Subject: Quadcopter for mapping tunnels

Hello,

We inspect mine workings and road tunnels, and nobody may enter until the ground has been checked. We need a quadcopter drone that goes in first. It has to fly without satellite positioning, map the walls by lidar and send back a forward camera picture from total darkness. We would take about 100 a year. We fly them ourselves and pay for every repair, so whatever breaks in a crash should be changed on site with hand tools.

Ready to fly, it must fit our cases, which are 480 x 480 x 330 mm inside. It should weigh no more than 2.5 kg and hover for 12 minutes, landing with a fifth of the charge left. Now and then we will add 0.2 kg of instruments. It must survive a 100 N upward knock at any one motor. The air is dusty, often damp, and reaches 40 °C. We don't fly in gassy mines. The pilot must be able to stop all rotors by radio.

Three things are fixed, because our other machines use them:

- The lidar weighs 265 g and draws 6.5 W at 12 V. Its body is 65 x 65 mm and 60 mm high, with four M3 threads on 36 x 48 mm underneath. It needs a metal base 3 mm thick with at least 10,000 mm² of surface in free air, and a clear view all round.
- The battery packs are six-cell, 22.2 V and 4,500 mAh, 146 x 52 x 38 mm and 600 g. They have an XT90 plug, good for 90 A continuously.
- The mapping computer is a 60 x 96 mm board with four M3 threads on 50 x 72 mm. It takes 25 W at 12 V.

We aim at a build cost of €3,000 a machine. The lidar and the computer take a large part of that, so the airframe has to be cheap, and so do its spares.

Regards,
Head of flight operations

---

## What the tunnel asks for

The pack holds 22.2 V × 4.5 Ah = 100 Wh. With a fifth kept back, 12 minutes allow 80 Wh / 0.2 h = 400 W, which suits a machine of about 1.9 kg. The load cases are hover, full thrust with 0.2 kg added, and 100 N upward at one motor.

## Fitting the rotors into the case

Nine-inch propellers (229 mm) pushed to the 480 mm limit put the rotor axes 126 mm from the centre lines. Seen from above, their tips then overlap the corner of an 80 x 110 mm deck and all but touch its posts. Seven-inch propellers (178 mm) on axes 250 mm apart across and 220 mm fore and aft pass that corner by 14 mm and measure 428 mm over the discs. Eight-inch ones on the same axes would pass it by under 2 mm; they need longer arms.

| Choice | Taken | Rejected, and why |
|---|---|---|
| Frame | four separate arms between two plates | one-piece cross: one bent arm scraps it and strips the machine |
| Plates and arms | aluminium | carbon laminate: about 150 g lighter, but dearer in sheet and spares |
| Energy | one pack | two packs: about 2.7 kg, over the limit |
| Lidar | on top | underneath: stand and pack block its view |
| Antennas | at top-deck level | on the lidar's base: 216 + 10 + 124 = 350 mm high, over 330 |

The cost aim decides for aluminium. The estimated mass is then 2.09 kg, and flight time pays for it.

## Thrust without gears

Each propeller sits directly on a 2807 outrunner of 1,300 rpm/V, which gives 0.0073 N m per ampere.

| Case, per rotor | Thrust | Torque needed | Motor gives |
|---|---|---|---|
| Hover, 2.09 kg | 5.1 N | 0.065 N m | 0.20 N m at 27 A |
| Full, 19,000 rpm | 15 N | 0.19 N m | 0.20 N m at 27 A |
| Speeding up | – | – | 0.30 N m at 41 A, briefly |

Four rotors lift 60 N against 22.5 N with the added payload, a ratio of 2.7. Two 4 x 9 x 4 mm bearings, with their centres 8.5 mm apart, carry each shaft. They have rubber seals, because damp dust gets past metal shields; what the seals' drag adds to the hover power is to be measured. The flight controller holds the pack's lasting current to 90 A, the XT90's rating; while the rotors speed up it may reach 167 A for 0.1 s.

## Arms that come off singly

An arm is 6 mm thick and 16 mm wide along its beam. The knock gives 100 N × 114 mm = 11.4 N m at the stand's screw. The net section there is (18 − 3.8) × 6² / 6 = 85 mm³, so the stress is about 140 MPa with the edge chamfers counted. 7075-T6 yields above 450 MPa.

The arm's tongue enters a central key, and two M3 screws hold it between the 2.5 mm plates. The key is 5.7 mm thick, so the plates clamp the arms and not the key. The nuts must be captive, because the speed controller covers the inner ones. Plain steel clinch nuts need softer sheet than 7075-T6, so both centre plates and the computer deck are 6061-T6.

## Cooling the lidar, radio and lamps

The lidar's base is a bent plate. Flat, at 68 x 82 mm, its two faces less the lidar's footprint give 2 × 68 × 82 − 65 × 65 = 6,900 mm². Two wings folded down bring the area in air to about 10,200 mm². An open nylon tower holds the plate 48 mm above the top deck, clear of the radio.

The radio is screwed to the aluminium top deck, which is its heat sink. The two 8 W lamps hang under the front motors, in the propellers' wash. Their nylon bezels are white inside, so that stray light heats them less.

## Pack and stand

The pack lies between two stand frames, slides in from the left against an end stop and is held by two straps. Its top is 15 mm below the bottom plate, which leaves room for the XT90 socket and the leads.

Added instruments are screwed to the back of the rear frame, on four M3 inserts 76 mm apart across and 30 mm in height. Under the tray they would cover the battery straps, which are opened from there.

## Making 100 a year

Moulds for the nylon parts would add tens of euros to each piece at this volume, so these parts are printed.

| Pieces | Material | Process | What it asks of the shape |
|---|---|---|---|
| Arms, top deck | 7075-T6 | milled from plate and sheet | inside corners rounded for the cutter |
| Arm key | 7075-T6 | milled | 2 mm corners in the sockets |
| Bottom and middle plates, computer deck | 6061-T6 | milled from sheet | sharp 4.2 mm seats for clinch nuts |
| Heat plate, lamp brackets | 5052-H32 | laser-cut, bent | bend radii of 4 and 2 mm |
| Lamp heat sinks | 6061-T6 | milled | straight slots |
| Stand, tray, lidar mount, plug holder, antenna and camera brackets, bezels | PA12 | powder-printed | threaded inserts where screws end in nylon |
| Battery pad | EPDM | cut | flat sheet |
| Lamp and power boards | FR4 | etched, reflowed, lacquered | – |

Motors, propellers, controllers, radios, camera, battery, standoffs and plugs are bought.

Damp dust can bridge the contacts of a bare board, so every open board, bought ones too, gets protective lacquer before it is fitted; the speed controller gets it after its leads are soldered on. Sockets, the barometer, the lamps' LEDs and all faces that pass on heat are masked.

## Wires that can't be confused

The main leads run under the bottom plate and round the right edge to the speed controller. Phase wires are taped along the arms. The motor feed has no fuse, because one that opened would drop the aircraft; the power board's branch has a 10 A fuse. Each duty of small plug has its own combination of series and pin count, so none enters a socket of another voltage. The lidar's cable drops behind its mount. A separate 915 MHz receiver carries the stop command.

## Building and mending it

1. Press in the nuts, screw the key to the bottom plate and add the middle plate.
2. Slide in the arms; tighten their screws after the last one.
3. Fit the speed controller with its soldered leads, then the motors, lamps and flight controller.
4. Add the stand, camera, computer deck and top deck.
5. Fit the lidar on its plate, then the antennas and battery. Plug the battery in, try the drive lock and unplug it again; only then fit the propellers.

To change an arm, take out the battery, cut the receiver's aerial free of the stand and take the stand off by four screws, reached through notches in both decks. On a front arm the lamp comes off next, by two screws, because it hides the motor's. Then cut the arm's tapes and undo its two screws and the motor's four. The motor stays on its wires. The lidar lifts off with its plate by four screws from above.

## Check against the brief

| Target | Verdict |
|---|---|
| 480 x 480 x 330 mm | met: 428 wide, 409 long with antennas straight back, 299 high |
| 2.5 kg | met by estimate: 2.09 kg, 2.29 kg with added payload; to be weighed |
| 12 minutes | missed: about 455 W estimated, so 80 / 455 h = 10.5 minutes, and less with payload |
| 0.2 kg more | met: thrust suffices, and four M3 inserts in the rear stand frame's back hold the instruments; with their weight 60 mm behind the centre, the balance shifts by 0.2 × 60 / 2.29 = 5 mm, for which the rear rotors give 5% more thrust |
| 100 N at a motor | arm met; plates estimated at up to 163 MPa if the joints slip, against 240 MPa yield; they and the stand's inserts, which hold the outermost screws, are to be tested |
| Lidar base | not shown: the estimate has only 2% to spare; the surface in free air has to be worked out exactly, and the wings lengthened if it falls short |
| Existing packs | met: 52 mm wide between guides 53 mm apart; lasting current limited to the plug's 90 A |
| Existing computer | met: held on its 50 x 72 mm threads; takes 2.1 A of the 4 A at 12 V |
| 100 a year | met: no piece of our own needs a mould |
| Clear lidar view | met with both antennas leaned fully out, their tips then 211 mm high and the lidar's underside at 216 mm; an upright one hides about 7° behind |
| 40 °C | to be tested; the radio's deck is estimated to rise 25 K |
| Dust and damp | missed until a test in damp dust is passed: the lidar is sealed, but boards and motors are open; the boards are lacquered and the motors' bearings sealed, while the sockets stay bare |
| Camera picture in darkness | camera and two 8 W lamps fitted; picture and its radio link underground to be tested |
| Flight without satellites | lidar and computer carried; to be tested |
| Radio stop | provided; to be tested |
| Site repair | met for arms, propellers and stand; missed for motors and speed controller, which are soldered together; each motor needs a keyed three-pole plug for 27 A, briefly 41 A, whose place under the propeller, wire runs and mass have to be worked out, and the spare speed controller must come with its capacitor, fuse, supply leads and phase wires soldered on, ending in the XT90 socket, the XT30 plug and the mating halves of the motor plugs |
| €3,000 | not costed: parts and work have to be priced before release; aluminium plates, printed nylon and bought drives serve it |

The propellers have no guards, so a wall strike costs blades. Guards would take more flight time. But a strike can also bring the machine down where nobody may fetch it, so the buyer must still be asked whether to fit them. Hands come near the blades at the battery plug, so the flight controller keeps the drives locked at power-up and after landing until the pilot, standing clear, arms them by radio. The lock is tried on each machine before its propellers go on. In a harder knock than 100 N a centre plate may yield before the arm does, and changing it means stripping the frame. This is still to be solved: thicker plates or slimmer arms have to be worked out, so that the arm bends first. Carbon arms and plates are the first way to win back the missing minutes, at a higher price, but they would need other nuts and another heat sink for the radio. They still leave 2.09 − 0.15 = 1.94 kg, over the 1.9 kg that 400 W suits, so longer arms with eight-inch propellers must come with them; motors, arm strength and hover power have to be worked out anew.

The model that follows has neither these longer arms, larger propellers and carbon parts nor the motor plugs. We will release it for building only with the 12 minutes reached, the motor plugs in place, the lidar base's surface shown to suffice, the arms bending before the centre plates, the cost worked out, the question of guards settled, the drive lock set and the test in damp dust passed.

design.py (build123d, millimetres) builds the pieces and their assembly, and ends with product, the parts list, where each made piece names the folder of its shop programs. Its other words: bodies: what moves as one, the first standing still; joins: how the copies of a body hold; joints: a tree, each at 0 in the pose drawn; holds_by: the pair that keeps a setting, or hand, or load; stops: copies that meet at the end of a range; cables: drawn only; order: each copy with the way it comes from, and how far; show: about six seconds of the product at work; in_place: wound, tied or threaded where it sits; yearly: how many are made in a year; spec: the ratings, loads, sizes and flows of such a product; drives: what moves each axis; tools: tool points with their payload; balances: it walks, flies, swims or balances. Part 1 of 3:

FILE: design.py
"""Tunnel inspection quadcopter. +y is the nose, +x the right side, the feet stand on z = 0."""

import math

from build123d import *


ON_FLOOR = (Align.CENTER, Align.CENTER, Align.MIN)
HANGING = (Align.CENTER, Align.CENTER, Align.MAX)
CORNERS = [(-1, -1), (1, -1), (1, 1), (-1, 1)]  # rear left, rear right, front right, front left
SIDES = (-1, 1)

# ---- Fasteners; all but the locknuts get medium thread locker, and those that bear on nylon 0.15 N m at most
M3_CLEAR, M25_CLEAR, M2_CLEAR = 3.4, 2.7, 2.2
M3_CLOSE = 3.2
PRESS_NUT_HOLE = 4.2
INSERT_D, INSERT_L, INSERT_HOLE_L = 4, 5, 6.5
LEAD_IN, HOLE_LEAD_IN = 0.4, 0.3
DRIVER_ROOM, WASHER_T = 6, 0.5
BUTTON_HEADS = {3: (5.7, 1.65, 2), 2.5: (4.7, 1.4, 1.5)}  # ISO 7380: head, height, key

# ---- Rotors
ROTOR_X = 125
ROTOR_Y = 110  # half the fore-and-aft spacing
ARM_L = math.hypot(ROTOR_X, ROTOR_Y)
ARM_ANGLE = math.degrees(math.atan2(ROTOR_Y, ROTOR_X))
ARM_ANGLES = [180 + ARM_ANGLE, -ARM_ANGLE, ARM_ANGLE, 180 - ARM_ANGLE]
BLADE_ANGLES = [187, 5, 30, 215]

# ---- Levels
STAND_H, PLATE_T, ARM_T, DECK_T, STANDOFF_L = 100, 2.5, 6, 2, 25
MOUNT_H, HEAT_PLATE_T = 48, 3
Z_ARM = STAND_H + PLATE_T
Z_MIDDLE = Z_ARM + ARM_T
Z_BAY = Z_MIDDLE + PLATE_T
Z_DECK = Z_BAY + STANDOFF_L
Z_COMPUTER_BAY = Z_DECK + DECK_T
Z_TOP_DECK = Z_COMPUTER_BAY + STANDOFF_L
Z_ROOF = Z_TOP_DECK + DECK_T
Z_LIDAR = Z_ROOF + MOUNT_H + HEAT_PLATE_T

# ---- Arm and key; stations are measured from the aircraft's centre
TONGUE_START, TONGUE_END, TONGUE_W, TONGUE_R = 18, 27, 10, 2.5
ROOT_START, ROOT_END, ROOT_W = 36, 58, 18
BEAM_START, BEAM_W = 76, 16
PAD_D, PAD_BLEND, NOSE_L, NOSE_W = 30, 14, 23, 11
ARM_CHAMFER = 0.8
ARM_SCREWS = (25, 40)
STAND_SCREW = 52.5
MOTOR_PCD, SHAFT_RELIEF_D = 19, 8  # four M3 on the 19 mm motor circle
KEY_D, KEY_BORE, KEY_PLAY, KEY_CORNER_R = 50, 14, 0.2, 2
KEY_POCKET_D, KEY_POCKET_AT = 8, 18
KEY_T = ARM_T - 0.3  # so that the plates clamp the arms, whatever their sheet's tolerance
STACK_PITCH = 20  # 20 x 20 controller pattern

# ---- Plates and decks
POST_X, POST_Y = 35, 50
BOTTOM_W, BOTTOM_L, BOTTOM_R = 92, 82, 7
MIDDLE_W, MIDDLE_L, MIDDLE_R = 90, 114, 7
DECK_W, DECK_L, DECK_R = 80, 110, 5
WINDOW_R, BLEND_R, LAMP_WINDOW = 4, 6, (22, 44)
TIE_W, TIE_T, TIE_SLOT_L, TIE_SLOT_W, LEAD_TIE_X = 2.5, 1, 6, 3.2, 29.5
STANDOFF_FLATS, STANDOFF_THREAD_L, STUD_L, STUD_RELIEF_D, STUD_RELIEF_W = 5.5, 7.5, 7, 2.3, 1.1
STANDOFF_DRILL_D, STANDOFF_DRILL_L = 2.5, 9.5

# ---- Stand
STAND_W, LEG_W, FOOT_W = 90, 13, 10.5
STAND_GAP, FRAME_T = 60, 10  # depth
RAIL_Z, RAIL_H, TOP_RAIL_H = 41, 4, 10
BRACE_W, BRACE_T = 5, 5
LOW_BAR_Z, LOW_BAR_H = 5, 3
CAGE_X, CAGE_T, CAGE_TOP, CAGE_BAR = 73, 4, 95, 3.5
RIB_Z, RIB_H, RIB_FLARE, RIB_BOSS = 68, 8, 11, 8
LUG_X, LUG_Y, LUG_W, LUG_H = 39, 20, 10, 6
INSTRUMENT_HOLES, INSTRUMENT_Z = (76, 30), 65  # four M3 in the back of the rear frame's legs
TRAY_Z, TRAY_T, TRAY_L, SPINE_W, END_WALL_T = RAIL_Z, 5, 90, 30, 3
SUNK_HEAD_D, HEAD_SINK = 6.72, 1.5  # ISO 10642 M3, in wells out of the soft pack's reach
PAD_L, PAD_W, PAD_T, PAD_SINK, PAD_R, PAD_PLAY = 68, 46, 2, 1, 4, 0.6
PAD_HOLE_D, PAD_HOLE_PITCH, RAMP_W, RAMP_H = 10, 20, 30, 0.8
KEEPER_Y, KEEPER_T, KEEPER_Z, KEEPER_H, KEEPER_POST = 26.5, 2, 71.5, 8, 2.5

# ---- Battery
BATTERY_L, BATTERY_H, BATTERY_X = 146, 38, -3
BATTERY_W = 52
BATTERY_R, BOOT_L, BOOT_Y, BOOT_Z = 3, 12, 8, 14
Z_BATTERY = TRAY_Z + TRAY_T - PAD_SINK + PAD_T
STRAP_X, STRAP_W, STRAP_T, STRAP_SLOT_L, STRAP_SLOT_W = 20, 20, 1.2, 22.5, 2.2
XT90_W, XT90_H, XT90_L, XT90_PINS, XT90_CUP_L, XT90_GRIP = 21, 10, 20, 11, 5, 16  # Amass XT90
XT90_X, HOLDER_L, HOLDER_SCREW_Y, HOLDER_WALL, HOLDER_EAR_T, HOLDER_RIB_X = -38, 14, 16, 1.8, 3, 4
BALANCE_PLUG_AT = (-120, 8, 71)

# ---- Motor 2807 and propeller 7 x 4 x 3
BELL_D, MOTOR_H, MOTOR_BASE_T, SHAFT_H = 33, 19, 4, 35.5
STATOR_D, STATOR_H, STATOR_Z, TEETH, TOOTH_W = 28, 7, 6.5, 12, 2.4
POLES, AIR_GAP, MAGNET_T = 14, 0.2, 1.5
TUBE_D, TUBE_H, BEARING_ZS = 11.5, 14.5, (2, 10.5)
BEARING_BORE, BEARING_D, BEARING_W = 4, 9, 4  # 684-2RS
SLEEVE_L, SHAFT_FLANGE_T, END_PLAY = 20, 1.5, 0.05
PROP_D, PROP_PITCH, HUB_D, HUB_H, ROOT_ANGLE = 178, 102, 14, 7, 30
# Blade sections: radius, chord, thickness, sweep
BLADE = [(5, 8, 2.6, 0), (12, 10, 2.2, 0), (22, 14, 1.9, 0.5), (36, 17.5, 1.7, 1), (52, 16.5, 1.4, 0.5), (68, 13, 1.1, -0.5), (81, 9, 0.9, -2), (PROP_D / 2, 3.5, 0.6, -4)]

# ---- Controllers and small electrics
BOARD_T, STACK_SPACER_L = 1.6, 2.5
GROMMET_D, GROMMET_WAIST, GROMMET_H, GROMMET_FOOT = 6, 4, 5.6, 2
ESC_W, ESC_L, FC_W = 42, 36, 30
PHASE_PADS, PHASE_PAD_Y, SUPPLY_PAD, SOLDER_PAD_T = (7, 11.5, 16), 16.3, (18, 6), 0.4
Z_ESC = Z_BAY + STACK_SPACER_L + GROMMET_FOOT
Z_FC = Z_ESC + GROMMET_H
Z_PADS = Z_ESC + BOARD_T + SOLDER_PAD_T
CAP_D, CAP_L, CAP_X, CAP_TIE_X, CAP_LEAD = 12.5, 20, 28, 35, 0.6
FUSE_D, FUSE_L, FUSE_X, FUSE_Y = 4, 12, 25, 10
RECEIVER_W, RECEIVER_L, RECEIVER_H, RECEIVER_Y, RECEIVER_PAD_T, RECEIVER_COAX_X = 22, 12, 3.5, 35, 1, -7.5
AERIAL_D, AERIAL_L, AERIAL_HUB_H, AERIAL_OUT, SADDLE_X, SADDLE_W, SADDLE_DEPTH = 3, 80, 6, 9, 15, 5, 0.8
# JST series: pitch, width beyond the outer pins, height and depth of a plug's nose
JST = {"SH": (1, 2, 1.7, 3), "GH": (1.25, 2.5, 2.8, 3.3), "PH": (2, 2.7, 3.4, 5)}
# Each duty has its own series and number of pins, so that no plug enters the socket of another
PLUG_KINDS = {"Signal": ("SH", 8), "Data": ("SH", 5), "Lamp": ("GH", 3), "Controller": ("GH", 4), "Receiver": ("GH", 5), "Serial": ("GH", 6), "Outlet": ("PH", 2), "Computer lead": ("PH", 4)}
PLUG_GRIP, PLUG_RIDGE, PLUG_WEB, SOCKET_WALL, GH_INSET = 4, 0.8, 1.2, 0.7, 0.8
XT30_W, XT30_H, XT30_L, XT30_PINS, XT30_LEGS, XT30_NOSE, XT30_GRIP = 10.2, 5.2, 9, 5, 13, 6, 8  # Amass XT30
XT30_LEG_D, XT30_HOLE = 1.6, 1.9
PLUG_TIGHT = 0.04  # a plug is so much wider than its socket
POWER_W, POWER_L, POWER_R, POWER_Y, SPACER_L, SPACER_D = 60, 38, 2, -38, 4, 6
POWER_HOLES = [(-26, -12), (26, -12), (-11, 15), (11, 15)]
# Sockets on the power board, all facing out of the frame: the middle of the mouth, and the way it faces
POWER_SOCKETS = {"battery": (-POWER_W / 2, 11.3, 180), "controller": (POWER_W / 2 - GH_INSET, 11.3, 0), "right lamp": (GH_INSET - POWER_W / 2, -2.5, 180), "left lamp": (POWER_W / 2 - GH_INSET, -2.5, 0),
                 "computer": (-13, -POWER_L / 2, 270), "lidar": (0, -POWER_L / 2, 270), "radio": (11, -POWER_L / 2, 270)}
CARRIER_W, CARRIER_L, CARRIER_POST_H, CARRIER_HOLES = 60, 96, 4, (50, 72)
PORT_X = {"network": -20, "usb": 0, "supply": 19}
SIDE_SOCKETS_Y = (6, 24)
COOLER_W, COOLER_L, COOLER_H, COOLER_Y, COOLER_Z, FAN_D, FAN_Y = 42, 60, 10, 10, 8, 30, 15
RADIO_W, RADIO_L, RADIO_H, RADIO_Y, RADIO_PITCH = 44, 26, 9, -24, 20
RADIO_SOCKET_X, RADIO_COAX_X, RADIO_SOCKET_Z = 5, 12.5, 6.2
CAMERA_W, CAMERA_L, CAMERA_Y, CAMERA_Z = 19, 12, 57, 15.5  # 19 mm camera, M2 at the sides
CAMERA_BASE_Y, CAMERA_SCREW_X, CHEEK_T = 51, 6, 2.5

# ---- Lidar (Livox Mid-360) and its mount
LIDAR_W, LIDAR_BODY_H, LIDAR_H, LIDAR_R = 65, 26, 60, 5
LIDAR_HOLES, LIDAR_PEG_X = (36, 48), 22  # four M3 on 48 x 36
DOWEL_D, DOWEL_L, DOWEL_HOLE, DOWEL_PROUD = 3, 8, 2.98, 1.8
RING_D, RING_H, DOME_D, DOME_WALL = 50, 8, 42, 1.5
LIDAR_SOCKET_Z, LIDAR_SOCKET_L, LIDAR_PLUG_L, LIDAR_BOOT_L = 13, 8, 18, 16
MOUNT_W, MOUNT_WALL, MOUNT_R = 68, 2.4, 5
MOUNT_L = 82
ARCH_W, ARCH_H, SLIT_Z, SLIT_H = 32, 39, 43.5, 3
MOUNT_HOLES, MOUNT_PEG, MOUNT_BOSS = (58, 73), (29, 30), (8, 14)
WING_W, WING_H, WING_BEND_R, WING_GAP = 44, 22, 4, 1.5
WING_START = MOUNT_W / 2 - HEAT_PLATE_T - WING_BEND_R
PEG_D, PEG_HOLE = 2.8, 3.2

# ---- Antennas, on SMA sockets (1/4-36 in a 6.5 hole)
ANTENNA_X, ANTENNA_Z, ANTENNA_LEANS = 31, 10, (9, 59)
WHIP_L, WHIP_D, WHIP_TIP_D = 124, 13, 10
BRACKET_Y, BRACKET_T, EAR_W, EAR_T, SEAT_W, SEAT_T, SCREW_SEAT_T, LINK_W, LINK_T = -63, 2.5, 18, 6.5, 25, 5, 3, 12, 4
SMA_THREAD, SMA_HOLE, SMA_L, SMA_NUT_T, SMA_ENGAGE, SMA_FLATS = 6.35, 6.5, 11, 2, 5, 8
KNUCKLE_L, KNUCKLE_W, RIVET_D = 19, 4, 3
KNUCKLE_Y = BRACKET_Y + BRACKET_T - SMA_L + SMA_ENGAGE - KNUCKLE_L
REST_LEAN, REST_FROM, REST_TO = 75, 7, 11.5  # the greatest lean, and where along the whip it is stopped

# ---- Lamps, under the front motors
LAMP_W, LAMP_R, LAMP_DROP, LAMP_BOARD_T = 29, 2, 19.5, 1
SINK_BASE, FIN_H, FIN_T, FIN_GAP, FIN_RIB, FIN_COUNT = 4, 10, 1.2, 2.5, 6, 3
FIN_SLOTS = [side * (FIN_RIB / 2 + FIN_GAP / 2 + k * (FIN_GAP + FIN_T)) for side in SIDES for k in range(FIN_COUNT)]
LAMP_SCREW_X, SINK_SCREW_PITCH, SINK_THREAD_L, SINK_DRILL_L = max(FIN_SLOTS), 14, 7, 10
LAMP_BRACKET_T, BEND_R, FLANGE_D, NECK_W, HANGER_W, HANGER_Y = 2, 2, 28, 20, 10, -17.5
HANGER_TAPER, HANGER_L = (8, 14), LAMP_DROP + SINK_SCREW_PITCH / 2 + 5
THERMAL_PAD_T, LENS_PLAY = 0.25, 0.5
BEZEL_H, BEZEL_WALL, BEZEL_FACE, BEZEL_BOSS, LENS_D, LENS_RIM = 7.2, 1.2, 2.2, 5.8, 17, 1.2
REBATE_L, REBATE_DEPTH, REBATE_H = 12, 0.4, 1.5
LIMITER_D, LIMITER_L, LIMITER_HEAD_D, LIMITER_HEAD_T = 3.5, BEZEL_H - LENS_RIM, 5, 0.5
LAMP_SOCKET_Y = LAMP_W / 2 - GH_INSET

# ---- Harness
PHASE_D, BATTERY_LEAD_D, LAMP_WIRE_D, LAMP_WIRE_PITCH = 2.2, 5, 1.1, 1.25
TAPE_STATIONS, TAPE_W, TAPE_T = (92, 124), 12, 0.3


def polar(radius, angle):
    return radius * math.cos(math.radians(angle)), radius * math.sin(math.radians(angle))


def on_arms(*stations):
    return [polar(station, angle) for angle in ARM_ANGLES for station in stations]


def square(width, length, y=0):
    return [(sx * width / 2, y + sy * length / 2) for sx, sy in CORNERS]


def from_below(points, z):
    return [Location((x, y, z), (180, 0, 0)) for x, y in points]


def from_above(points, z):
    return [Pos(x, y, z) for x, y in points]


POSTS = square(2 * POST_X, 2 * POST_Y)
STACK = square(STACK_PITCH, STACK_PITCH)
LUGS = square(2 * LUG_X, 2 * LUG_Y)
MOTOR_HOLES = [polar(MOTOR_PCD / 2, 45 + 90 * k) for k in range(4)]
HOLDER_SCREWS = [(XT90_X, side * HOLDER_SCREW_Y) for side in SIDES]
CAMERA_SCREWS = [(side * CAMERA_SCREW_X, CAMERA_BASE_Y) for side in SIDES]
POWER_SCREWS = [(-x, POWER_Y + y) for x, y in POWER_HOLES]
MOUNT_PEGS = [(side * MOUNT_PEG[0], side * MOUNT_PEG[1]) for side in SIDES]
LIDAR_PEGS = [(side * LIDAR_PEG_X, 0) for side in SIDES]
RADIO_SCREWS = square(RADIO_PITCH, RADIO_PITCH, RADIO_Y)


# ======== Frame

def led_in_hole(d, thickness):
    """A through hole from z = 0 up, chamfered at both mouths. Holes for press nuts stay sharp."""
    bore, mouth = d / 2, d / 2 + HOLE_LEAD_IN
    with BuildPart() as hole:
        with BuildSketch(Plane.XZ):
            Polygon((0, 0), (mouth, 0), (bore, HOLE_LEAD_IN), (bore, thickness - HOLE_LEAD_IN), (mouth, thickness), (0, thickness), align=None)
        revolve(axis=Axis.Z)
    return hole.part


def make_arm():
    """Lies along x; the origin is the aircraft's centre."""
    half = [(TONGUE_START, TONGUE_W / 2), (TONGUE_END, TONGUE_W / 2), (ROOT_START, ROOT_W / 2), (ROOT_END, ROOT_W / 2), (BEAM_START, BEAM_W / 2), (ARM_L, BEAM_W / 2)]
    hole = led_in_hole(M3_CLOSE, ARM_T)
    with BuildPart() as arm:
        with BuildSketch() as outline:
            Polygon(*[(x, -y) for x, y in half], *half[::-1], align=None)
            with Locations((ARM_L, 0)):
                Circle(PAD_D / 2)
            with Locations((ARM_L + NOSE_L / 2, 0)):
                SlotOverall(NOSE_L, NOSE_W)
            fillet(outline.vertices().filter_by_position(Axis.X, ARM_L + 1, ARM_L + PAD_D / 2), WINDOW_R)
            fillet(outline.vertices().filter_by_position(Axis.X, BEAM_START + 1, ARM_L - 1), PAD_BLEND)
            fillet(outline.vertices().filter_by_position(Axis.X, TONGUE_END, BEAM_START), BLEND_R)
            fillet(outline.vertices().group_by(Axis.X)[0], TONGUE_R)
        extrude(amount=ARM_T)
        chamfer(arm.edges().group_by(Axis.Z)[-1], ARM_CHAMFER)
        with Locations(*[(station, 0) for station in (*ARM_SCREWS, STAND_SCREW)], *[(ARM_L + x, y) for x, y in MOTOR_HOLES]):
            add(hole, mode=Mode.SUBTRACT)
        with Locations((ARM_L, 0)):
            Hole(SHAFT_RELIEF_D / 2)
    return arm.part


def make_arm_key():
    """Four sockets take the arms' tongues; the stack screws hold it to the bottom plate"""
    with BuildPart() as key:
        with BuildSketch() as outline:
            Circle(KEY_D / 2)
            with Locations(*[Rot(0, 0, angle) * Pos(TONGUE_START - KEY_PLAY / 2 + KEY_D / 2, 0) for angle in ARM_ANGLES]):
                RectangleRounded(KEY_D, TONGUE_W + KEY_PLAY, KEY_CORNER_R, mode=Mode.SUBTRACT)
            fillet([v for v in outline.vertices() if abs(math.hypot(v.X, v.Y) - KEY_D / 2) < 0.01 and abs(v.Y) > 1], 1)  # lead-ins
            Circle(KEY_BORE / 2, mode=Mode.SUBTRACT)
            with PolarLocations(KEY_POCKET_AT, 4):
                Circle(KEY_POCKET_D / 2, mode=Mode.SUBTRACT)
        extrude(amount=KEY_T)
        with Locations(*STACK):
            Hole(3 / 2)  # M3
    return key.part


def waisted(width, length, corner, side_waist, end_waist):
    """A plate's outline with hollow sides and ends; a waist is (chord, depth)."""
    with BuildSketch() as outline:
        RectangleRounded(width, length, corner)
        for waist, edge, start in ((side_waist, width / 2, 0), (end_waist, length / 2, 90)):
            if waist:
                chord, depth = waist
                radius = chord ** 2 / (8 * depth) + depth / 2
                with PolarLocations(edge - depth + radius, 2, start):
                    Circle(radius, mode=Mode.SUBTRACT)
                along = (lambda v: (v.Y, v.X)) if start == 0 else (lambda v: (v.X, v.Y))
                fillet([v for v in outline.vertices() if abs(abs(along(v)[0]) - chord / 2) < 0.01 and abs(abs(along(v)[1]) - edge) < 0.01], BLEND_R)
    return outline.sketch


def deck_outline(side_waist, end_waist):
    """Notched over the stand's screws, so that a straight driver reaches them from above."""
    plain, screws = waisted(DECK_W, DECK_L, DECK_R, side_waist, end_waist), on_arms(STAND_SCREW)
    with BuildSketch() as outline:
        add(plain)
        with Locations(*screws):
            Circle(DRIVER_ROOM / 2, mode=Mode.SUBTRACT)
        fillet([v for v in outline.vertices() if min(math.dist((v.X, v.Y), screw) for screw in screws) < DRIVER_ROOM / 2 + 0.01 and abs(v.X) > screws[2][0] - DRIVER_ROOM / 2 + 0.01], 1)
    return outline.sketch


def make_bottom_plate():
    """Of an alloy that is soft enough to flow into the plug holder's clinch nuts."""
    outline, hole = waisted(BOTTOM_W, BOTTOM_L, BOTTOM_R, None, (62, 13)), led_in_hole(M3_CLOSE, PLATE_T)
    with BuildPart() as plate:
        extrude(outline, amount=PLATE_T)
        with BuildSketch():
            Circle(KEY_BORE / 2)
            with Locations((38.5, 0)):
                SlotOverall(28, 7, rotation=90)
            with Locations((-34, 0)):
                RectangleRounded(12, 18, WINDOW_R)
            with Locations((LEAD_TIE_X, 0)), GridLocations(0, 2 * BATTERY_LEAD_D + TIE_SLOT_W, 1, 2):  # for the tie round the battery's leads
                SlotOverall(TIE_SLOT_L, TIE_SLOT_W)
        extrude(amount=PLATE_T, mode=Mode.SUBTRACT)
        with Locations(*on_arms(*ARM_SCREWS, STAND_SCREW), *STACK):
            add(hole, mode=Mode.SUBTRACT)
        with Locations(*HOLDER_SCREWS):
            Hole(PRESS_NUT_HOLE / 2)
    return plate.part


def make_middle_plate():
    """Of an alloy that is soft enough to flow into the arms' clinch nuts."""
    outline = waisted(MIDDLE_W, MIDDLE_L, MIDDLE_R, (48, 3), None)
    hole, stud_hole = led_in_hole(M3_CLOSE, PLATE_T), led_in_hole(M3_CLEAR, PLATE_T)
    with BuildPart() as plate:
        extrude(outline, amount=PLATE_T)
        with BuildSketch():
            Circle(KEY_BORE / 2)
            with Locations((0, -40)):
                RectangleRounded(44, 22, WINDOW_R)
            with Locations((-31, 0)):
                RectangleRounded(12, 26, WINDOW_R)
            with Locations(*[(side * LAMP_WINDOW[0], LAMP_WINDOW[1]) for side in SIDES]):
                RectangleRounded(12, 15, WINDOW_R)
            with Locations((CAP_TIE_X, 0)):  # for the cable ties
                with GridLocations(0, CAP_D + TIE_SLOT_W, 1, 2):
                    SlotOverall(TIE_SLOT_L, TIE_SLOT_W)
            with Locations((0, RECEIVER_Y)):
                with GridLocations(0, RECEIVER_L + TIE_SLOT_W, 1, 2):
                    SlotOverall(TIE_SLOT_L, TIE_SLOT_W)
        extrude(amount=PLATE_T, mode=Mode.SUBTRACT)
        with Locations(*on_arms(STAND_SCREW), *POSTS, *CAMERA_SCREWS):
            add(hole, mode=Mode.SUBTRACT)
        with Locations(*STACK):
            add(stud_hole, mode=Mode.SUBTRACT)
        with Locations(*on_arms(*ARM_SCREWS)):
            Hole(PRESS_NUT_HOLE / 2)
    return plate.part


def make_computer_deck():
    """Of an alloy that is soft enough to flow into the board's clinch nuts."""
    outline, hole = deck_outline((80, 9), None), led_in_hole(M3_CLOSE, DECK_T)
    with BuildPart() as deck:
        extrude(outline, amount=DECK_T)
        with BuildSketch():
            with Locations((0, 6)):
                RectangleRounded(38, 44, WINDOW_R)
            with Locations((0, -39)):
                RectangleRounded(32, 18, WINDOW_R)
            with Locations((0, DECK_L / 2)):  # room for the camera
                RectangleRounded(34, 18, WINDOW_R)
        extrude(amount=DECK_T, mode=Mode.SUBTRACT)
        fillet(deck.edges().filter_by(Axis.Z).group_by(Axis.Y)[-1].sort_by(Axis.X)[1:3], WINDOW_R)
        with Locations(*POSTS, *square(*CARRIER_HOLES)):
            add(hole, mode=Mode.SUBTRACT)
        with Locations(*POWER_SCREWS):
            Hole(PRESS_NUT_HOLE / 2)
    return deck.part


def make_top_deck():
    """Carries the lidar's mount close to the posts, and is the radio's heat sink."""
    outline, hole, peg_hole = deck_outline((80, 3), (48, 12)), led_in_hole(M3_CLOSE, DECK_T), led_in_hole(PEG_HOLE, DECK_T)
    with BuildPart() as deck:
        extrude(outline, amount=DECK_T)
        with Locations((0, FAN_Y)):  # the fan's inlet
            Hole(FAN_D / 2 - 1)
        with Locations(*POSTS, *square(*MOUNT_HOLES), *RADIO_SCREWS):
            add(hole, mode=Mode.SUBTRACT)
        with Locations(*MOUNT_PEGS):
            add(peg_hole, mode=Mode.SUBTRACT)
    return deck.part


def standoff_bore():
    """M3 thread and tap drill, from z = 0 down."""
    point = STANDOFF_DRILL_D / 2 / math.tan(math.radians(59))
    with BuildPart() as bore:
        with BuildSketch(Plane.XZ):
            Polygon((0, 0), (1.5, 0), (1.5, -STANDOFF_THREAD_L), (STANDOFF_DRILL_D / 2, -STANDOFF_THREAD_L), (STANDOFF_DRILL_D / 2, -STANDOFF_DRILL_L), (0, -STANDOFF_DRILL_L - point), align=None)
        revolve(axis=Axis.Z)
    return bore.part


def standoff_body():
    """Hexagon bar, its corners chamfered at both ends."""
    radius = STANDOFF_FLATS / 2
    with BuildPart() as post:
        with BuildSketch():
            RegularPolygon(radius, 6, major_radius=False)
        extrude(amount=STANDOFF_L)
        with BuildSketch(Plane.XZ):
            Polygon((0, 0), (radius - 0.1, 0), (radius + 0.9, 1), (radius + 0.9, STANDOFF_L - 1), (radius - 0.1, STANDOFF_L), (0, STANDOFF_L), align=None)
        revolve(axis=Axis.Z, mode=Mode.INTERSECT)
    return post.part


def make_lower_standoff():
    body, bore = standoff_body(), standoff_bore()
    with BuildPart() as post:
        add(body)
        with Locations(Pos(0, 0, STANDOFF_L), Rot(180, 0, 0)):
            add(bore, mode=Mode.SUBTRACT)
    return post.part


def make_upper_standoff():
    """Its M3 stud passes through the computer deck into the lower standoff."""
    body, bore = standoff_body(), standoff_bore()
    with BuildPart() as post:
        add(body)
        with BuildSketch(Plane.XZ):
            Polygon((0, 0), (STUD_RELIEF_D / 2, 0), (STUD_RELIEF_D / 2, -STUD_RELIEF_W), (1.5, -STUD_RELIEF_W), (1.5, LEAD_IN - STUD_L), (1.5 - LEAD_IN, -STUD_L), (0, -STUD_L), align=None)
        revolve(axis=Axis.Z)
        with Locations((0, 0, STANDOFF_L)):
            add(bore, mode=Mode.SUBTRACT)
    return post.part


# ======== Stand

def insert_hole(depth=INSERT_HOLE_L):
    """For an M3 heat-set insert, from z = 0 down."""
    with BuildPart() as hole:
        Cylinder(INSERT_D / 2, depth, align=HANGING)
        Cone(INSERT_D / 2, INSERT_D / 2 + LEAD_IN, LEAD_IN, align=HANGING)
    return hole.part


def strap_keeper():
    """A belt loop from the back of a leg to the cross brace. It holds a strap open and guides the pack in; it lies as in stand_frame"""
    inner, leg, tip = KEEPER_Y - STAND_GAP / 2, STAND_W / 2 - LEG_W, STRAP_X - STRAP_SLOT_L / 2
    with BuildPart() as keeper:
        with BuildSketch(Plane.XZ.offset(-KEEPER_Z)):
            Polygon((tip - KEEPER_POST, inner + 1), (tip, inner), (leg + 3, inner), (STAND_W / 2 - 1, 0), (leg, 0), (leg, inner + KEEPER_T), (tip, inner + KEEPER_T),
                    (tip, FRAME_T - BRACE_T), (tip - KEEPER_POST, FRAME_T - BRACE_T), align=None)
        extrude(amount=KEEPER_H, dir=(0, 1, 0))
        with Locations((tip, KEEPER_Z + KEEPER_H / 2, 0)):  # the post is only as high as the brace
            Box(KEEPER_POST, KEEPER_H, 2 * FRAME_T, align=(Align.MAX, Align.MIN, Align.CENTER), mode=Mode.SUBTRACT)
        fillet(keeper.edges().filter_by(Axis.X).filter_by(lambda e: e.length > STRAP_W and abs(e.center().Z - inner - KEEPER_T) < 0.01).sort_by(Axis.Y)[-1], 0.6)
    return keeper.part


def stand_frame(front):
    """Lies flat: y is the height, z = 0 the face toward the battery."""
    outer, inner, foot = STAND_W / 2, STAND_W / 2 - LEG_W, STAND_W / 2 - FOOT_W
    sill, lintel = RAIL_Z + RAIL_H, STAND_H - TOP_RAIL_H
    post, rib_top, rib_foot = CAGE_X - CAGE_BAR, RIB_Z + RIB_H / 2, RIB_Z - RIB_H / 2
    leg = [(foot, 0), (outer, 0), (outer, STAND_H), (0, STAND_H), (0, lintel), (inner, lintel), (inner, RAIL_Z), (foot, RAIL_Z - RAIL_H)]
    screw_x, screw_y = polar(STAND_SCREW, ARM_ANGLE)
    hole, keeper = insert_hole(), strap_keeper()
    with BuildSketch() as windows:
        with Locations((0, (sill + lintel) / 2)):
            Rectangle(2 * inner, lintel - sill)
            for side in SIDES:
                Rectangle(STAND_W, BRACE_W, rotation=side * math.degrees(math.atan2(lintel - sill, 2 * inner)), mode=Mode.SUBTRACT)
        fillet(windows.vertices(), 1.2)
    with BuildSketch() as cage_window:
        Polygon((outer, rib_top + RIB_FLARE), (outer + RIB_FLARE, rib_top), (post - CAGE_BAR, rib_top), (post, rib_top + CAGE_BAR), (post, CAGE_TOP - CAGE_BAR), (outer, CAGE_TOP - CAGE_BAR), align=None)
        fillet(cage_window.vertices(), 3)
    with BuildPart() as frame:
        with BuildSketch() as legs:
            Polygon(*leg, align=None)
            mirror(about=Plane.YZ)
            fillet(legs.vertices().group_by(Axis.Y)[0], 1.5)
        extrude(amount=FRAME_T)
        chamfer(frame.faces().sort_by(Axis.Z)[-1].edges().filter_by(Axis.Y).filter_by(lambda e: abs(e.center().X) > foot - 0.1), 0.8)
        with BuildSketch(Plane.XY.offset(FRAME_T - BRACE_T)):  # cross brace and its rail
            with Locations((0, (RAIL_Z + lintel) / 2)):
                Rectangle(2 * inner, lintel - RAIL_Z)
            add(windows.sketch, mode=Mode.SUBTRACT)
        extrude(amount=BRACE_T)
        add(keeper)
        mirror(keeper, about=Plane.YZ)
        if front:
            with Locations((0, LOW_BAR_Z + LOW_BAR_H / 2, 0)):
                Box(2 * foot, LOW_BAR_H, BRACE_T, align=ON_FLOOR)
            with Locations((0, RAIL_Z + RAIL_H / 2, FRAME_T + AERIAL_OUT)):  # saddles for the receiver's aerial
                with Locations(*[(side * SADDLE_X, 0, -AERIAL_OUT) for side in SIDES]):
                    Box(SADDLE_W, RAIL_H, AERIAL_OUT - AERIAL_D / 2 + SADDLE_DEPTH, align=ON_FLOOR)
                Cylinder(AERIAL_D / 2, AERIAL_L, rotation=(0, 90, 0), mode=Mode.SUBTRACT)
        else:  # fixings for added instruments
            with Locations(*from_above(square(*INSTRUMENT_HOLES, INSTRUMENT_Z), FRAME_T)):
                add(hole, mode=Mode.SUBTRACT)
        with BuildSketch() as cage:  # round the battery's right end
            Polygon((outer, TRAY_Z), (outer + 3, rib_foot - 6), (outer + RIB_FLARE, rib_foot), (post - CAGE_BAR, rib_foot), (post, rib_foot - CAGE_BAR), (post, TRAY_Z), (CAGE_X, TRAY_Z), (CAGE_X, CAGE_TOP), (outer, CAGE_TOP), align=None)
            fillet([v for v in cage.vertices() if TRAY_Z + 1 < v.Y < RIB_Z], 5)
            add(cage_window.sketch, mode=Mode.SUBTRACT)
        extrude(amount=CAGE_T)
        with Locations((CAGE_X - RIB_BOSS / 2, RIB_Z, 0)):
            Box(RIB_BOSS, RIB_H, RIB_BOSS, align=ON_FLOOR)
        with Locations(*[(side * LUG_X, TRAY_Z - LUG_H / 2, 0) for side in SIDES]):  # the tray lies on these
            Box(LUG_W, LUG_H, STAND_GAP / 2 - LUG_Y + LUG_W / 2, align=HANGING)
        with Locations(*[Location((side * screw_x, STAND_H, screw_y - STAND_GAP / 2), (-90, 0, 0)) for side in SIDES],
                       *[Location((side * LUG_X, TRAY_Z, LUG_Y - STAND_GAP / 2), (-90, 0, 0)) for side in SIDES],
                       Location((CAGE_X, RIB_Z, RIB_BOSS / 2), (0, 90, 0))):
            add(hole, mode=Mode.SUBTRACT)
    return frame.part


def make_rear_stand_frame():
    return stand_frame(front=False)


def make_front_stand_frame():
    with BuildPart() as frame:
        add(mirror(stand_frame(front=True), about=Plane.XY, mode=Mode.PRIVATE))
    return frame.part


def make_battery_tray():
    """Floor and end stop between the stand's frames; z = 0 is its underside."""
    wall_w, wall_h, stop_z = STAND_GAP + 2 * RIB_BOSS, CAGE_TOP - TRAY_Z, RIB_Z - TRAY_Z
    stop_x = BATTERY_X + BATTERY_L / 2
    with BuildPart() as tray:
        with BuildSketch() as floor:
            RectangleRounded(TRAY_L, STAND_GAP - 0.6, 2)
            Rectangle(CAGE_X, SPINE_W, align=(Align.MIN, Align.CENTER))
            fillet([v for v in floor.vertices() if v.X < CAGE_X and abs(abs(v.Y) - SPINE_W / 2) < 0.01], BLEND_R)
            with GridLocations(PAD_HOLE_PITCH, PAD_HOLE_PITCH, 3, 2):
                Circle(PAD_HOLE_D / 2, mode=Mode.SUBTRACT)
            with GridLocations(2 * STRAP_X, BATTERY_W + STRAP_SLOT_W, 2, 2):
                SlotOverall(STRAP_SLOT_L, STRAP_SLOT_W, mode=Mode.SUBTRACT)
        extrude(amount=TRAY_T)
        chamfer(tray.edges().group_by(Axis.X)[0].sort_by(Axis.Z)[-1], 0.8)  # leads the battery in
        with BuildSketch(Plane.XZ):  # lifts it over the pad's edge
            Polygon((1 - TRAY_L / 2, TRAY_T), (-(PAD_L + PAD_PLAY) / 2, TRAY_T), (-(PAD_L + PAD_PLAY) / 2, TRAY_T + RAMP_H), align=None)
        extrude(amount=RAMP_W / 2, both=True)
        with BuildSketch(Plane.XY.offset(TRAY_T)):
            RectangleRounded(PAD_L + PAD_PLAY, PAD_W + PAD_PLAY, PAD_R)
        extrude(amount=-PAD_SINK, mode=Mode.SUBTRACT)
        with BuildSketch(Plane.YZ.offset(CAGE_X)):
            with Locations((0, wall_h / 2)):
                RectangleRounded(STAND_GAP + 2 * CAGE_T, wall_h, 2)
            with Locations((0, stop_z)):
                RectangleRounded(wall_w, RIB_H + 2, 2)
                with GridLocations(STAND_GAP / 2, RIB_H + 16, 2, 2):
                    RectangleRounded(STAND_GAP / 2 - 6, 15, 3, mode=Mode.SUBTRACT)
                with GridLocations(STAND_GAP + RIB_BOSS, 0, 2, 1):
                    Circle(M3_CLEAR / 2, mode=Mode.SUBTRACT)
        extrude(amount=END_WALL_T)
        with Locations(((stop_x + CAGE_X) / 2, 0, stop_z)):
            Box(CAGE_X - stop_x, BATTERY_W - 10, RIB_H - 2)
        with Locations(*from_above(LUGS, TRAY_T - HEAD_SINK)):
            CounterSinkHole(M3_CLEAR / 2, SUNK_HEAD_D / 2, counter_sink_angle=90)
            Cylinder(SUNK_HEAD_D / 2 + 0.25, HEAD_SINK + RAMP_H, align=ON_FLOOR, mode=Mode.SUBTRACT)
    return tray.part


def make_battery_pad():
    """Self-adhesive rubber sheet, stuck into the tray's recess; it keeps the pack from sliding"""
    with BuildPart() as pad:
        with BuildSketch():
            RectangleRounded(PAD_L, PAD_W, PAD_R)
            with GridLocations(PAD_HOLE_PITCH, PAD_HOLE_PITCH, 3, 2):
                Circle(PAD_HOLE_D / 2, mode=Mode.SUBTRACT)
        extrude(amount=PAD_T)
    return pad.part


# ======== Battery and its plugs

def make_battery():
    with BuildPart() as pack:
        Box(BATTERY_L, BATTERY_W, BATTERY_H, align=ON_FLOOR)
        fillet(pack.edges(), BATTERY_R)
        with BuildSketch(Plane.YZ.offset(-BATTERY_L / 2)):  # the boot over its leads
            with Locations((BOOT_Y, BATTERY_H / 2 - 1)):
                RectangleRounded(28, BATTERY_H - 9, 4)
        with BuildSketch(Plane.YZ.offset(-BATTERY_L / 2 - BOOT_L)):
            with Locations((BOOT_Y, BOOT_Z)):
                RectangleRounded(16, 10, 4)
        loft()
    return pack.part


def make_battery_strap():
    """Under the tray, up through its slots and the keepers, and over the pack; z = 0 is the tray's underside."""
    height, out, low = Z_BATTERY - TRAY_Z + BATTERY_H, KEEPER_Y + KEEPER_T, KEEPER_Z - TRAY_Z
    run, rise = out - BATTERY_W / 2 + BATTERY_R, height - low - KEEPER_H
    slope = math.atan2(rise - BATTERY_R, run) + math.asin(BATTERY_R / math.hypot(run, rise - BATTERY_R))  # from a keeper onto the pack's round edge
    half = [(BATTERY_W / 2, 0), (out, low), (out, low + KEEPER_H), (out - rise / math.tan(slope), height)]
    with BuildPart() as strap:
        with BuildSketch(Plane.YZ) as inside:
            Polygon(*half, *[(-y, z) for y, z in half[::-1]], align=None)
            fillet(inside.vertices().group_by(Axis.Y)[-1], BATTERY_R)
            loop = inside.sketch_local
            offset(amount=STRAP_T)
            add(loop, mode=Mode.SUBTRACT)
            with Locations((0, -1.5 * STRAP_T)):  # the lap, under the tray, where a hand reaches it
                Rectangle(BATTERY_W - 2 * BATTERY_R, STRAP_T)
        extrude(amount=STRAP_W / 2, both=True)
    return strap.part


def xt_outline(width, height):
    """An XT plug's section across x, keyed by two cut corners."""
    with BuildSketch(Plane.YZ) as outline:
        Rectangle(width, height)
        chamfer(outline.vertices().group_by(Axis.X)[-1], height / 4)
    return outline.sketch


def make_supply_socket():
    """XT90, its mouth toward -x"""
    body, mouth = xt_outline(XT90_W, XT90_H), xt_outline(XT90_W - 2, XT90_H - 2)
    with BuildPart() as socket:
        extrude(body, amount=XT90_L / 2, both=True)
        extrude(mouth, amount=-XT90_L / 2, mode=Mode.SUBTRACT)
        with Locations((HOLDER_RIB_X, 0, -XT90_H / 2)):  # grip groove
            Box(3, XT90_W, 1, align=ON_FLOOR, mode=Mode.SUBTRACT)
        with BuildSketch(Plane.YZ.offset(XT90_L / 2)):  # sleeved solder cups
            with GridLocations(XT90_PINS, 0, 2, 1):
                Circle(3)
        extrude(amount=XT90_CUP_L)
    return socket.part


def make_battery_plug():
    """XT90 with its cover"""
    body, nose = xt_outline(XT90_W, XT90_H), xt_outline(XT90_W - 2 + PLUG_TIGHT, XT90_H - 2)
    with BuildPart() as plug:
        extrude(body, amount=-XT90_GRIP)
        extrude(nose, amount=XT90_L / 2 - 0.5)
        with Locations((-6, 0, 0)):
            with GridLocations(2.4, 0, 3, 1), Locations((0, 0, -XT90_H / 2), (0, 0, XT90_H / 2)):
                Box(1.2, XT90_W, 1, mode=Mode.SUBTRACT)
    return plug.part


def make_plug_holder():
    """Holds the XT90 socket under the bottom plate; z = 0 is the plate"""
    with BuildPart() as holder:
        with BuildSketch():
            SlotOverall(2 * HOLDER_SCREW_Y + 9, 9, rotation=90)
        extrude(amount=-HOLDER_EAR_T)
        Box(HOLDER_L, XT90_W + 2 * HOLDER_WALL + 0.4, XT90_H + HOLDER_WALL, align=HANGING)
        fillet(holder.edges().group_by(Axis.Z)[0].filter_by(Axis.X), HOLDER_WALL)
        Box(HOLDER_L, XT90_W + 0.4, XT90_H, align=HANGING, mode=Mode.SUBTRACT)
        chamfer(holder.edges().group_by(Axis.Z)[-1].filter_by(Axis.X).filter_by(lambda e: e.length > HOLDER_L - 1 and abs(e.center().Y) < XT90_W / 2 + 1), LEAD_IN)
        with Locations((HOLDER_RIB_X, 0, -XT90_H)):  # enters the socket's groove
            Box(2.7, XT90_W + 0.4, 0.9, align=ON_FLOOR)
        with GridLocations(0, 2 * HOLDER_SCREW_Y, 1, 2):
            Hole(M3_CLEAR / 2)
    return holder.part


def make_balance_plug():
    """JST-XH, seven pins, in its grip clip."""
    with BuildPart() as plug:
        with BuildSketch(Plane.XZ):
            RectangleRounded(18, 20, 1.5)
        extrude(amount=3, both=True)
        with BuildSketch(Plane.YZ.offset(-9)):
            with GridLocations(0, 2.5, 1, 7):
                Rectangle(1.6, 1.6)
        extrude(amount=5, mode=Mode.SUBTRACT)
        with Locations(*[(x, y, 0) for x in (1, 3.5, 6) for y in (-3, 3)]):
            Box(1, 0.8, 15, mode=Mode.SUBTRACT)
    return plug.part


# ======== Motor and propeller; z = 0 is the arm's upper face, the leads leave toward -x

def make_motor_base():
    with BuildPart() as base:
        with BuildSketch():
            Circle(BELL_D / 2 - 1)
            with PolarLocations(BELL_D / 2 - 1, 4):
                Circle(7.5, mode=Mode.SUBTRACT)
        extrude(amount=MOTOR_BASE_T)
        Cylinder(TUBE_D / 2, TUBE_H, align=ON_FLOOR)
        with BuildSketch(Plane.YZ.offset(-TUBE_D / 2)):  # the leads' sleeve
            with Locations((0, 1.7)):
                SlotOverall(3 * PHASE_D + 1.4, 3.2)
        extrude(amount=TUBE_D / 2 - SLEEVE_L)
        Hole(BEARING_D / 2 - 0.7)
        Cylinder(BEARING_D / 2, BEARING_ZS[0] + BEARING_W, align=ON_FLOOR, mode=Mode.SUBTRACT)
        with Locations((0, 0, BEARING_ZS[1])):
            Cylinder(BEARING_D / 2, BEARING_W, align=ON_FLOOR, mode=Mode.SUBTRACT)
        with Locations(*MOTOR_HOLES):
            Hole(3 / 2)
    return base.part


def make_stator_core():
    with BuildPart() as core:
        with BuildSketch(Plane.XY.offset(STATOR_Z)):
            Circle(STATOR_D / 2)
            Circle(STATOR_D / 2 - 1, mode=Mode.SUBTRACT)
            with PolarLocations(STATOR_D / 2, TEETH, 180 / TEETH):
                Rectangle(4, 1.6, mode=Mode.SUBTRACT)
            Circle(TUBE_D / 2 + 2)
            with PolarLocations((TUBE_D + STATOR_D) / 4, TEETH):
                Rectangle((STATOR_D - TUBE_D) / 2 - 1, TOOTH_W)
            Circle(TUBE_D / 2, mode=Mode.SUBTRACT)
        extrude(amount=STATOR_H)
    return core.part


def make_stator_winding():
    inner, outer = TUBE_D / 2 + 2.2, STATOR_D / 2 - 1.4
    with BuildPart() as coil:
        for radius, width in ((inner, 3.9), (outer, 5.8)):
            with BuildSketch(Plane.YZ.offset(radius)):
                RectangleRounded(width, STATOR_H + 2.6, 1.5)
        loft()
        Box(STATOR_D, TOOTH_W, STATOR_H, mode=Mode.SUBTRACT)
    with BuildPart() as winding:
        with Locations((0, 0, STATOR_Z + STATOR_H / 2)), PolarLocations(0, TEETH):
            add(coil.part)
        with BuildSketch(Plane.XY.offset(STATOR_Z - 1.6)):  # the links from coil to coil
            Circle(inner + 1.4)
            Circle(inner + 0.4, mode=Mode.SUBTRACT)
        extrude(amount=0.8)
    return winding.part


def make_motor_bearing():
    with BuildPart() as bearing:
        Cylinder(BEARING_D / 2, BEARING_W, align=ON_FLOOR)
        Hole(BEARING_BORE / 2)
        for z in (0, BEARING_W):  # seals
            with BuildSketch(Plane.XY.offset(z)):
                Circle(BEARING_D / 2 - 0.7)
                Circle(BEARING_BORE / 2 + 0.7, mode=Mode.SUBTRACT)
            extrude(amount=0.3, both=True, mode=Mode.SUBTRACT)
    return bearing.part


def make_motor_bell():
    rim, bore, skirt = BELL_D / 2, STATOR_D / 2 + AIR_GAP + MAGNET_T, MOTOR_BASE_T + 0.5
    with BuildPart() as bell:
        with BuildSketch(Plane.XZ):
            Polygon((bore, skirt), (rim, skirt), (rim, MOTOR_H - 2.4), (rim - 1.5, MOTOR_H - 1), (HUB_D / 2, MOTOR_H - 0.4), (HUB_D / 2, MOTOR_H), (2.5, MOTOR_H), (2.5, TUBE_H + SHAFT_FLANGE_T),
                    (4, TUBE_H + SHAFT_FLANGE_T), (5, MOTOR_H - 2.4), (bore - 1, MOTOR_H - 2.8), (bore, MOTOR_H - 4), align=None)
        revolve(axis=Axis.Z)
        with BuildSketch(Plane.XY.offset(TUBE_H + 1)) as vents:
            with PolarLocations(11, 6):
                Trapezoid(10.4, 6.2, 62, rotation=90)
            fillet(vents.vertices(), 1.5)
        extrude(amount=MOTOR_H, mode=Mode.SUBTRACT)
    return bell.part


def make_magnet_ring():
    inner = STATOR_D / 2 + AIR_GAP
    with BuildPart() as magnets:
        with BuildSketch(Plane.XY.offset(STATOR_Z)):
            Circle(inner + MAGNET_T)
            Circle(inner, mode=Mode.SUBTRACT)
            with PolarLocations(inner, POLES):
                Rectangle(2 * MAGNET_T - 0.7, 1.2, mode=Mode.SUBTRACT)
        extrude(amount=STATOR_H)
    return magnets.part


def make_motor_shaft():
    """With its collar and screw below, a flange under the bell, and M5 above."""
    collar, flange = BEARING_ZS[0] - END_PLAY, TUBE_H + SHAFT_FLANGE_T
    with BuildPart() as shaft:
        with BuildSketch(Plane.XZ):
            Polygon((0, 0.3), (2.2, 0.3), (2.7, 1), (2.7, collar), (BEARING_BORE / 2, collar), (BEARING_BORE / 2, TUBE_H), (2.7, TUBE_H), (3.6, TUBE_H + 0.5), (3.6, flange), (2.5, flange),
                    (2.5, SHAFT_H - 0.8), (1.7, SHAFT_H), (0, SHAFT_H), align=None)
        revolve(axis=Axis.Z)
        with BuildSketch():
            RegularPolygon(0.75, 6, major_radius=False)
        extrude(amount=1.5, mode=Mode.SUBTRACT)
    return shaft.part


def make_anticlockwise_propeller():
    with BuildPart() as blade:
        for radius, chord, thickness, sweep in BLADE:
            angle = min(ROOT_ANGLE, math.degrees(math.atan(PROP_PITCH / (2 * math.pi * radius))))
            with BuildSketch(Plane.YZ.offset(radius).shift_origin((radius, sweep, HUB_H / 2)).rotated((angle, 0, 0))):
                with BuildLine():
                    nose, tail, camber = (chord / 2, 0), (-chord / 2, 0), 0.03 * chord
                    Spline(nose, (0.25 * chord, camber + thickness / 2), (-0.1 * chord, camber + 0.42 * thickness), tail)
                    Spline(tail, (-0.1 * chord, camber - 0.42 * thickness), (0.25 * chord, camber - thickness / 2), nose)
                make_face()
        loft()
    with BuildPart() as propeller:
        Cylinder(HUB_D / 2, HUB_H, align=ON_FLOOR)
        with PolarLocations(0, 3):
            add(blade.part)
        Hole(5.05 / 2)
    return propeller.part


def make_clockwise_propeller():
    with BuildPart() as propeller:
        add(mirror(make_anticlockwise_propeller(), about=Plane.XZ, mode=Mode.PRIVATE))
    return propeller.part


def make_propeller_nut():
    """DIN 6926 M5."""
    with BuildPart() as nut:
        with BuildSketch():
            RegularPolygon(4, 6, major_radius=False)
        extrude(amount=4.6)
        with BuildSketch(Plane.XZ):
            Polygon((0, 0), (5.9, 0), (5.9, 0.8), (3.8, 1.6), (3.8, 6), (3.1, 6.8), (0, 6.8), align=None)
        revolve(axis=Axis.Z)
        Hole(5 / 2)
    return nut.part


# ======== Controllers, computer, radio and camera

def nose_size(kind):
    """Width, height and depth of the part of a JST plug that enters its socket."""
    series, pins = PLUG_KINDS[kind]
    pitch, margin, height, depth = JST[series]
    return (pins - 1) * pitch + margin, height, depth


def plug_axis(kind):
    """The height of its wires above the board."""
    return SOCKET_WALL + nose_size(kind)[1] / 2


def jst_nose(kind, tight=0):
    """Toward -x from the socket's mouth; z = 0 is the board. A ridge along each edge keys it to a socket of its own width."""
    width, height, depth = nose_size(kind)
    with BuildPart() as nose:
        with Locations((-depth / 2, 0, SOCKET_WALL)):
            Box(depth, width + tight, height, align=ON_FLOOR)
            with Locations((0, 0, PLUG_WEB)):
                Box(depth, width - 2 * PLUG_RIDGE, height, align=ON_FLOOR, mode=Mode.SUBTRACT)
    return nose.part


def jst_socket(kind):
    (width, height, depth), nose = nose_size(kind), jst_nose(kind)
    with BuildPart() as socket:
        Box(depth + 1, width + 2 * SOCKET_WALL, height + 2 * SOCKET_WALL, align=(Align.MAX, Align.CENTER, Align.MIN))
        add(nose, mode=Mode.SUBTRACT)
    return socket.part

def jst_plug(kind):
    (width, height, _), nose = nose_size(kind), jst_nose(kind, PLUG_TIGHT)
    with BuildPart() as plug:
        add(nose)
        with Locations((PLUG_GRIP / 2, 0, SOCKET_WALL)):
            Box(PLUG_GRIP, width + SOCKET_WALL, height, align=ON_FLOOR)
        with Locations((PLUG_GRIP - 0.5, 0, SOCKET_WALL)):  # flange to pull it by
            Box(1, width + 2 * SOCKET_WALL, height + SOCKET_WALL, align=ON_FLOOR)
    return plug.part


def make_signal_plug():
    return jst_plug("Signal")


def make_data_plug():
    return jst_plug("Data")


def make_lamp_plug():
    return jst_plug("Lamp")


def make_controller_plug():
    return jst_plug("Controller")


def make_receiver_plug():
    return jst_plug("Receiver")


def make_serial_plug():
    return jst_plug("Serial")


def make_outlet_plug():
    return jst_plug("Outlet")


def make_computer_lead_plug():
    return jst_plug("Computer lead")


def make_lamp_socket():
    return jst_socket("Lamp")


def make_controller_socket():
    return jst_socket("Controller")


def make_outlet_socket():
    return jst_socket("Outlet")


def make_computer_lead_socket():
    return jst_socket("Computer lead")


def make_branch_socket():
    """XT30 for a board; the origin is the middle of its mouth, which faces +x."""
    body, mouth = xt_outline(XT30_W, XT30_H), xt_outline(XT30_W - 1, XT30_H - 1)
    with BuildPart() as socket:
        extrude(body, amount=-XT30_L)
        extrude(mouth, amount=-XT30_NOSE - 0.5, mode=Mode.SUBTRACT)
        with Locations((-XT30_LEGS, 0, 0)), GridLocations(0, XT30_PINS, 1, 2):  # legs, through the board
            Box(XT30_LEGS - XT30_L, 1.2, 1.2, align=(Align.MIN, Align.CENTER, Align.CENTER))
            with Locations((0, 0, XT30_LEG_D / 2)):
                Cylinder(XT30_LEG_D / 2, (XT30_LEG_D + XT30_H) / 2 + BOARD_T + 1, align=HANGING)
    return socket.part


def make_branch_plug():
    body, nose = xt_outline(XT30_W, XT30_H), xt_outline(XT30_W - 1 + PLUG_TIGHT, XT30_H - 1)
    with BuildPart() as plug:
        extrude(body, amount=XT30_GRIP)
        extrude(nose, amount=-XT30_NOSE)
    return plug.part


def facing(x, y, z, angle):
    return Location((x, y, z), (0, 0, angle))


ESC_SOCKET = facing(-ESC_W / 2, 0, BOARD_T, 180)
FC_SOCKETS = {kind: facing(*polar(FC_W / 2, angle), BOARD_T, angle) for kind, angle in (("Signal", 180), ("Controller", 270), ("Serial", 0), ("Receiver", 90))}
COMPUTER_SOCKETS = {kind: facing(CARRIER_W / 2, y, BOARD_T, 0) for kind, y in zip(("Serial", "Data"), SIDE_SOCKETS_Y)}
RADIO_SOCKETS = {kind: facing(side * RADIO_SOCKET_X, -RADIO_L / 2, RADIO_SOCKET_Z - plug_axis(kind), 270) for kind, side in zip(("Outlet", "Data"), SIDES)}
CAMERA_SOCKET = facing(0, -CAMERA_L / 2, -5, 270)


def make_speed_controller():
    socket = jst_socket("Signal")
    with BuildPart() as esc:
        with BuildSketch():
            RectangleRounded(ESC_W, ESC_L, 2)
        extrude(amount=BOARD_T)
        with BuildSketch():  # switches on the underside
            with GridLocations(4.2, 4.2, 8, 3):
                Rectangle(3.3, 3.3)
        extrude(amount=-1)
        with BuildSketch(Plane.XY.offset(BOARD_T)):  # processors and gate drivers
            with GridLocations(6.4, 6.4, 4, 2):
                Rectangle(5, 5)
            with GridLocations(4.6, 22, 2, 2):
                Rectangle(3.3, 3.3)
        extrude(amount=1)
        with BuildSketch(Plane.XY.offset(BOARD_T)):  # solder pads
            with Locations(*[(sx * x, sy * PHASE_PAD_Y) for sx, sy in CORNERS for x in PHASE_PADS]):
                Rectangle(3, 3)
            with Locations(*[(SUPPLY_PAD[0], side * SUPPLY_PAD[1]) for side in SIDES]):
                Rectangle(5.6, 9)
        extrude(amount=SOLDER_PAD_T)
        with Locations(ESC_SOCKET):
            add(socket)
        with Locations(*STACK):
            Hole(GROMMET_WAIST / 2)
    return esc.part


def make_flight_controller():
    sockets = [place * jst_socket(kind) for kind, place in FC_SOCKETS.items()]
    with BuildPart() as controller:
        with BuildSketch():
            RectangleRounded(FC_W, FC_W, 3)
        extrude(amount=BOARD_T)
        with BuildSketch():  # processor
            Rectangle(12, 12)
        extrude(amount=-1.2)
        with BuildSketch(Plane.XY.offset(BOARD_T)):  # gyro, barometer, log memory
            Rectangle(3, 3)
            with Locations((-5, 2)):
                Rectangle(2.5, 2.5)
            with Locations((3, -5)):
                Rectangle(6, 4)
        extrude(amount=1)
        add(sockets)
        with Locations(*STACK):
            Hole(GROMMET_WAIST / 2)
    return controller.part


def make_status_light():
    with BuildPart() as light:
        Box(2.4, 1.4, 1.4, align=ON_FLOOR)
    return light.part


def make_grommet():
    with BuildPart() as grommet:
        Cylinder(GROMMET_D / 2, GROMMET_H, align=ON_FLOOR)
        chamfer(grommet.edges().filter_by(GeomType.CIRCLE), 0.6)
        with BuildSketch(Plane.XY.offset(GROMMET_FOOT)):
            Circle(GROMMET_D)
            Circle(GROMMET_WAIST / 2, mode=Mode.SUBTRACT)
        extrude(amount=BOARD_T, mode=Mode.SUBTRACT)
        Hole(3 / 2)
    return grommet.part


def make_capacitor():
    """Along x, its leads toward -x."""
    with BuildPart() as capacitor:
        with BuildSketch(Plane.YZ):
            Circle(CAP_D / 2)
        extrude(amount=CAP_L)
        fillet(capacitor.edges().filter_by(GeomType.CIRCLE), 0.8)
        with BuildSketch(Plane.YZ):
            with Locations((0, Z_PADS + CAP_LEAD / 2 - Z_BAY - CAP_D / 2)), GridLocations(5, 0, 2, 1):
                Rectangle(CAP_LEAD, CAP_LEAD)
        extrude(amount=SUPPLY_PAD[0] - 1 - CAP_X)
    return capacitor.part


def make_branch_fuse():
    """Guards the power board's leads from where they are tapped off. Along x, its wire toward -x; z = 0 is taped to the middle plate."""
    top = Z_PADS + CAP_LEAD / 2 - Z_BAY
    with BuildPart() as fuse:
        with BuildSketch(Plane.YZ):
            RectangleRounded(FUSE_D, FUSE_D, 1.2, align=(Align.CENTER, Align.MIN))
        extrude(amount=FUSE_L)
        with BuildSketch(Plane.XZ):
            with BuildLine():
                Polyline((0, FUSE_D / 2), (-2, FUSE_D / 2), (-2, top), (SUPPLY_PAD[0] - FUSE_X, top))
            trace(line_width=CAP_LEAD)
        extrude(amount=CAP_LEAD / 2, both=True)
    return fuse.part


def cable_tie(held):
    """Round a section in the y-z plane, with its head below."""
    low = held.bounding_box().min.Y
    with BuildPart() as tie:
        with BuildSketch(Plane.YZ):
            add(held)
            offset(amount=TIE_T)
            add(held, mode=Mode.SUBTRACT)
        extrude(amount=TIE_W / 2, both=True)
        with Locations((0, 0, low)):
            Box(TIE_W + 2, 4.5, 3.5, align=HANGING)
    return tie.part


def make_capacitor_tie():
    with BuildSketch() as held:
        with Locations((0, CAP_D / 2)):
            Circle(CAP_D / 2)
        with Locations((0, -PLATE_T)):
            Rectangle(CAP_D, CAP_D / 2 + PLATE_T, align=(Align.CENTER, Align.MIN))
    return cable_tie(held.sketch)


def make_lead_tie():
    """Holds the battery's leads up against the bottom plate; drawn upside down, z = 0 is the plate's underside."""
    with BuildSketch() as held:
        with Locations((0, -PLATE_T)):
            Rectangle(2 * BATTERY_LEAD_D, BATTERY_LEAD_D + PLATE_T, align=(Align.CENTER, Align.MIN))
        fillet(held.vertices().group_by(Axis.Y)[-1], BATTERY_LEAD_D / 2)
    return cable_tie(held.sketch)


def make_receiver_tie():
    with BuildSketch() as held:
        with Locations((0, -PLATE_T)):
            Rectangle(RECEIVER_L, RECEIVER_H + RECEIVER_PAD_T + PLATE_T, align=(Align.CENTER, Align.MIN))
    return cable_tie(held.sketch)


def make_aerial_tie():
    """Round the rail, a saddle and the aerial; the origin lies in the rail's front face."""
    with BuildSketch() as held:
        with Locations((-BRACE_T, 0)):
            Rectangle(BRACE_T + AERIAL_OUT + AERIAL_D / 2, RAIL_H, align=(Align.MIN, Align.CENTER))
        fillet(held.vertices().group_by(Axis.X)[-1], AERIAL_D / 2)
    return cable_tie(held.sketch)


def make_receiver_pad():
    with BuildPart() as pad:
        Box(RECEIVER_W, RECEIVER_L, RECEIVER_PAD_T, align=ON_FLOOR)
    return pad.part


def make_receiver():
    with BuildPart() as receiver:
        Box(RECEIVER_W, RECEIVER_L, RECEIVER_H, align=ON_FLOOR)
        fillet(receiver.edges().filter_by(Axis.Z), 1.5)
        with Locations((RECEIVER_COAX_X, 0, RECEIVER_H)):  # U.FL socket, with the aerial's plug on it
            Cylinder(1.5, 2, align=ON_FLOOR)
    return receiver.part
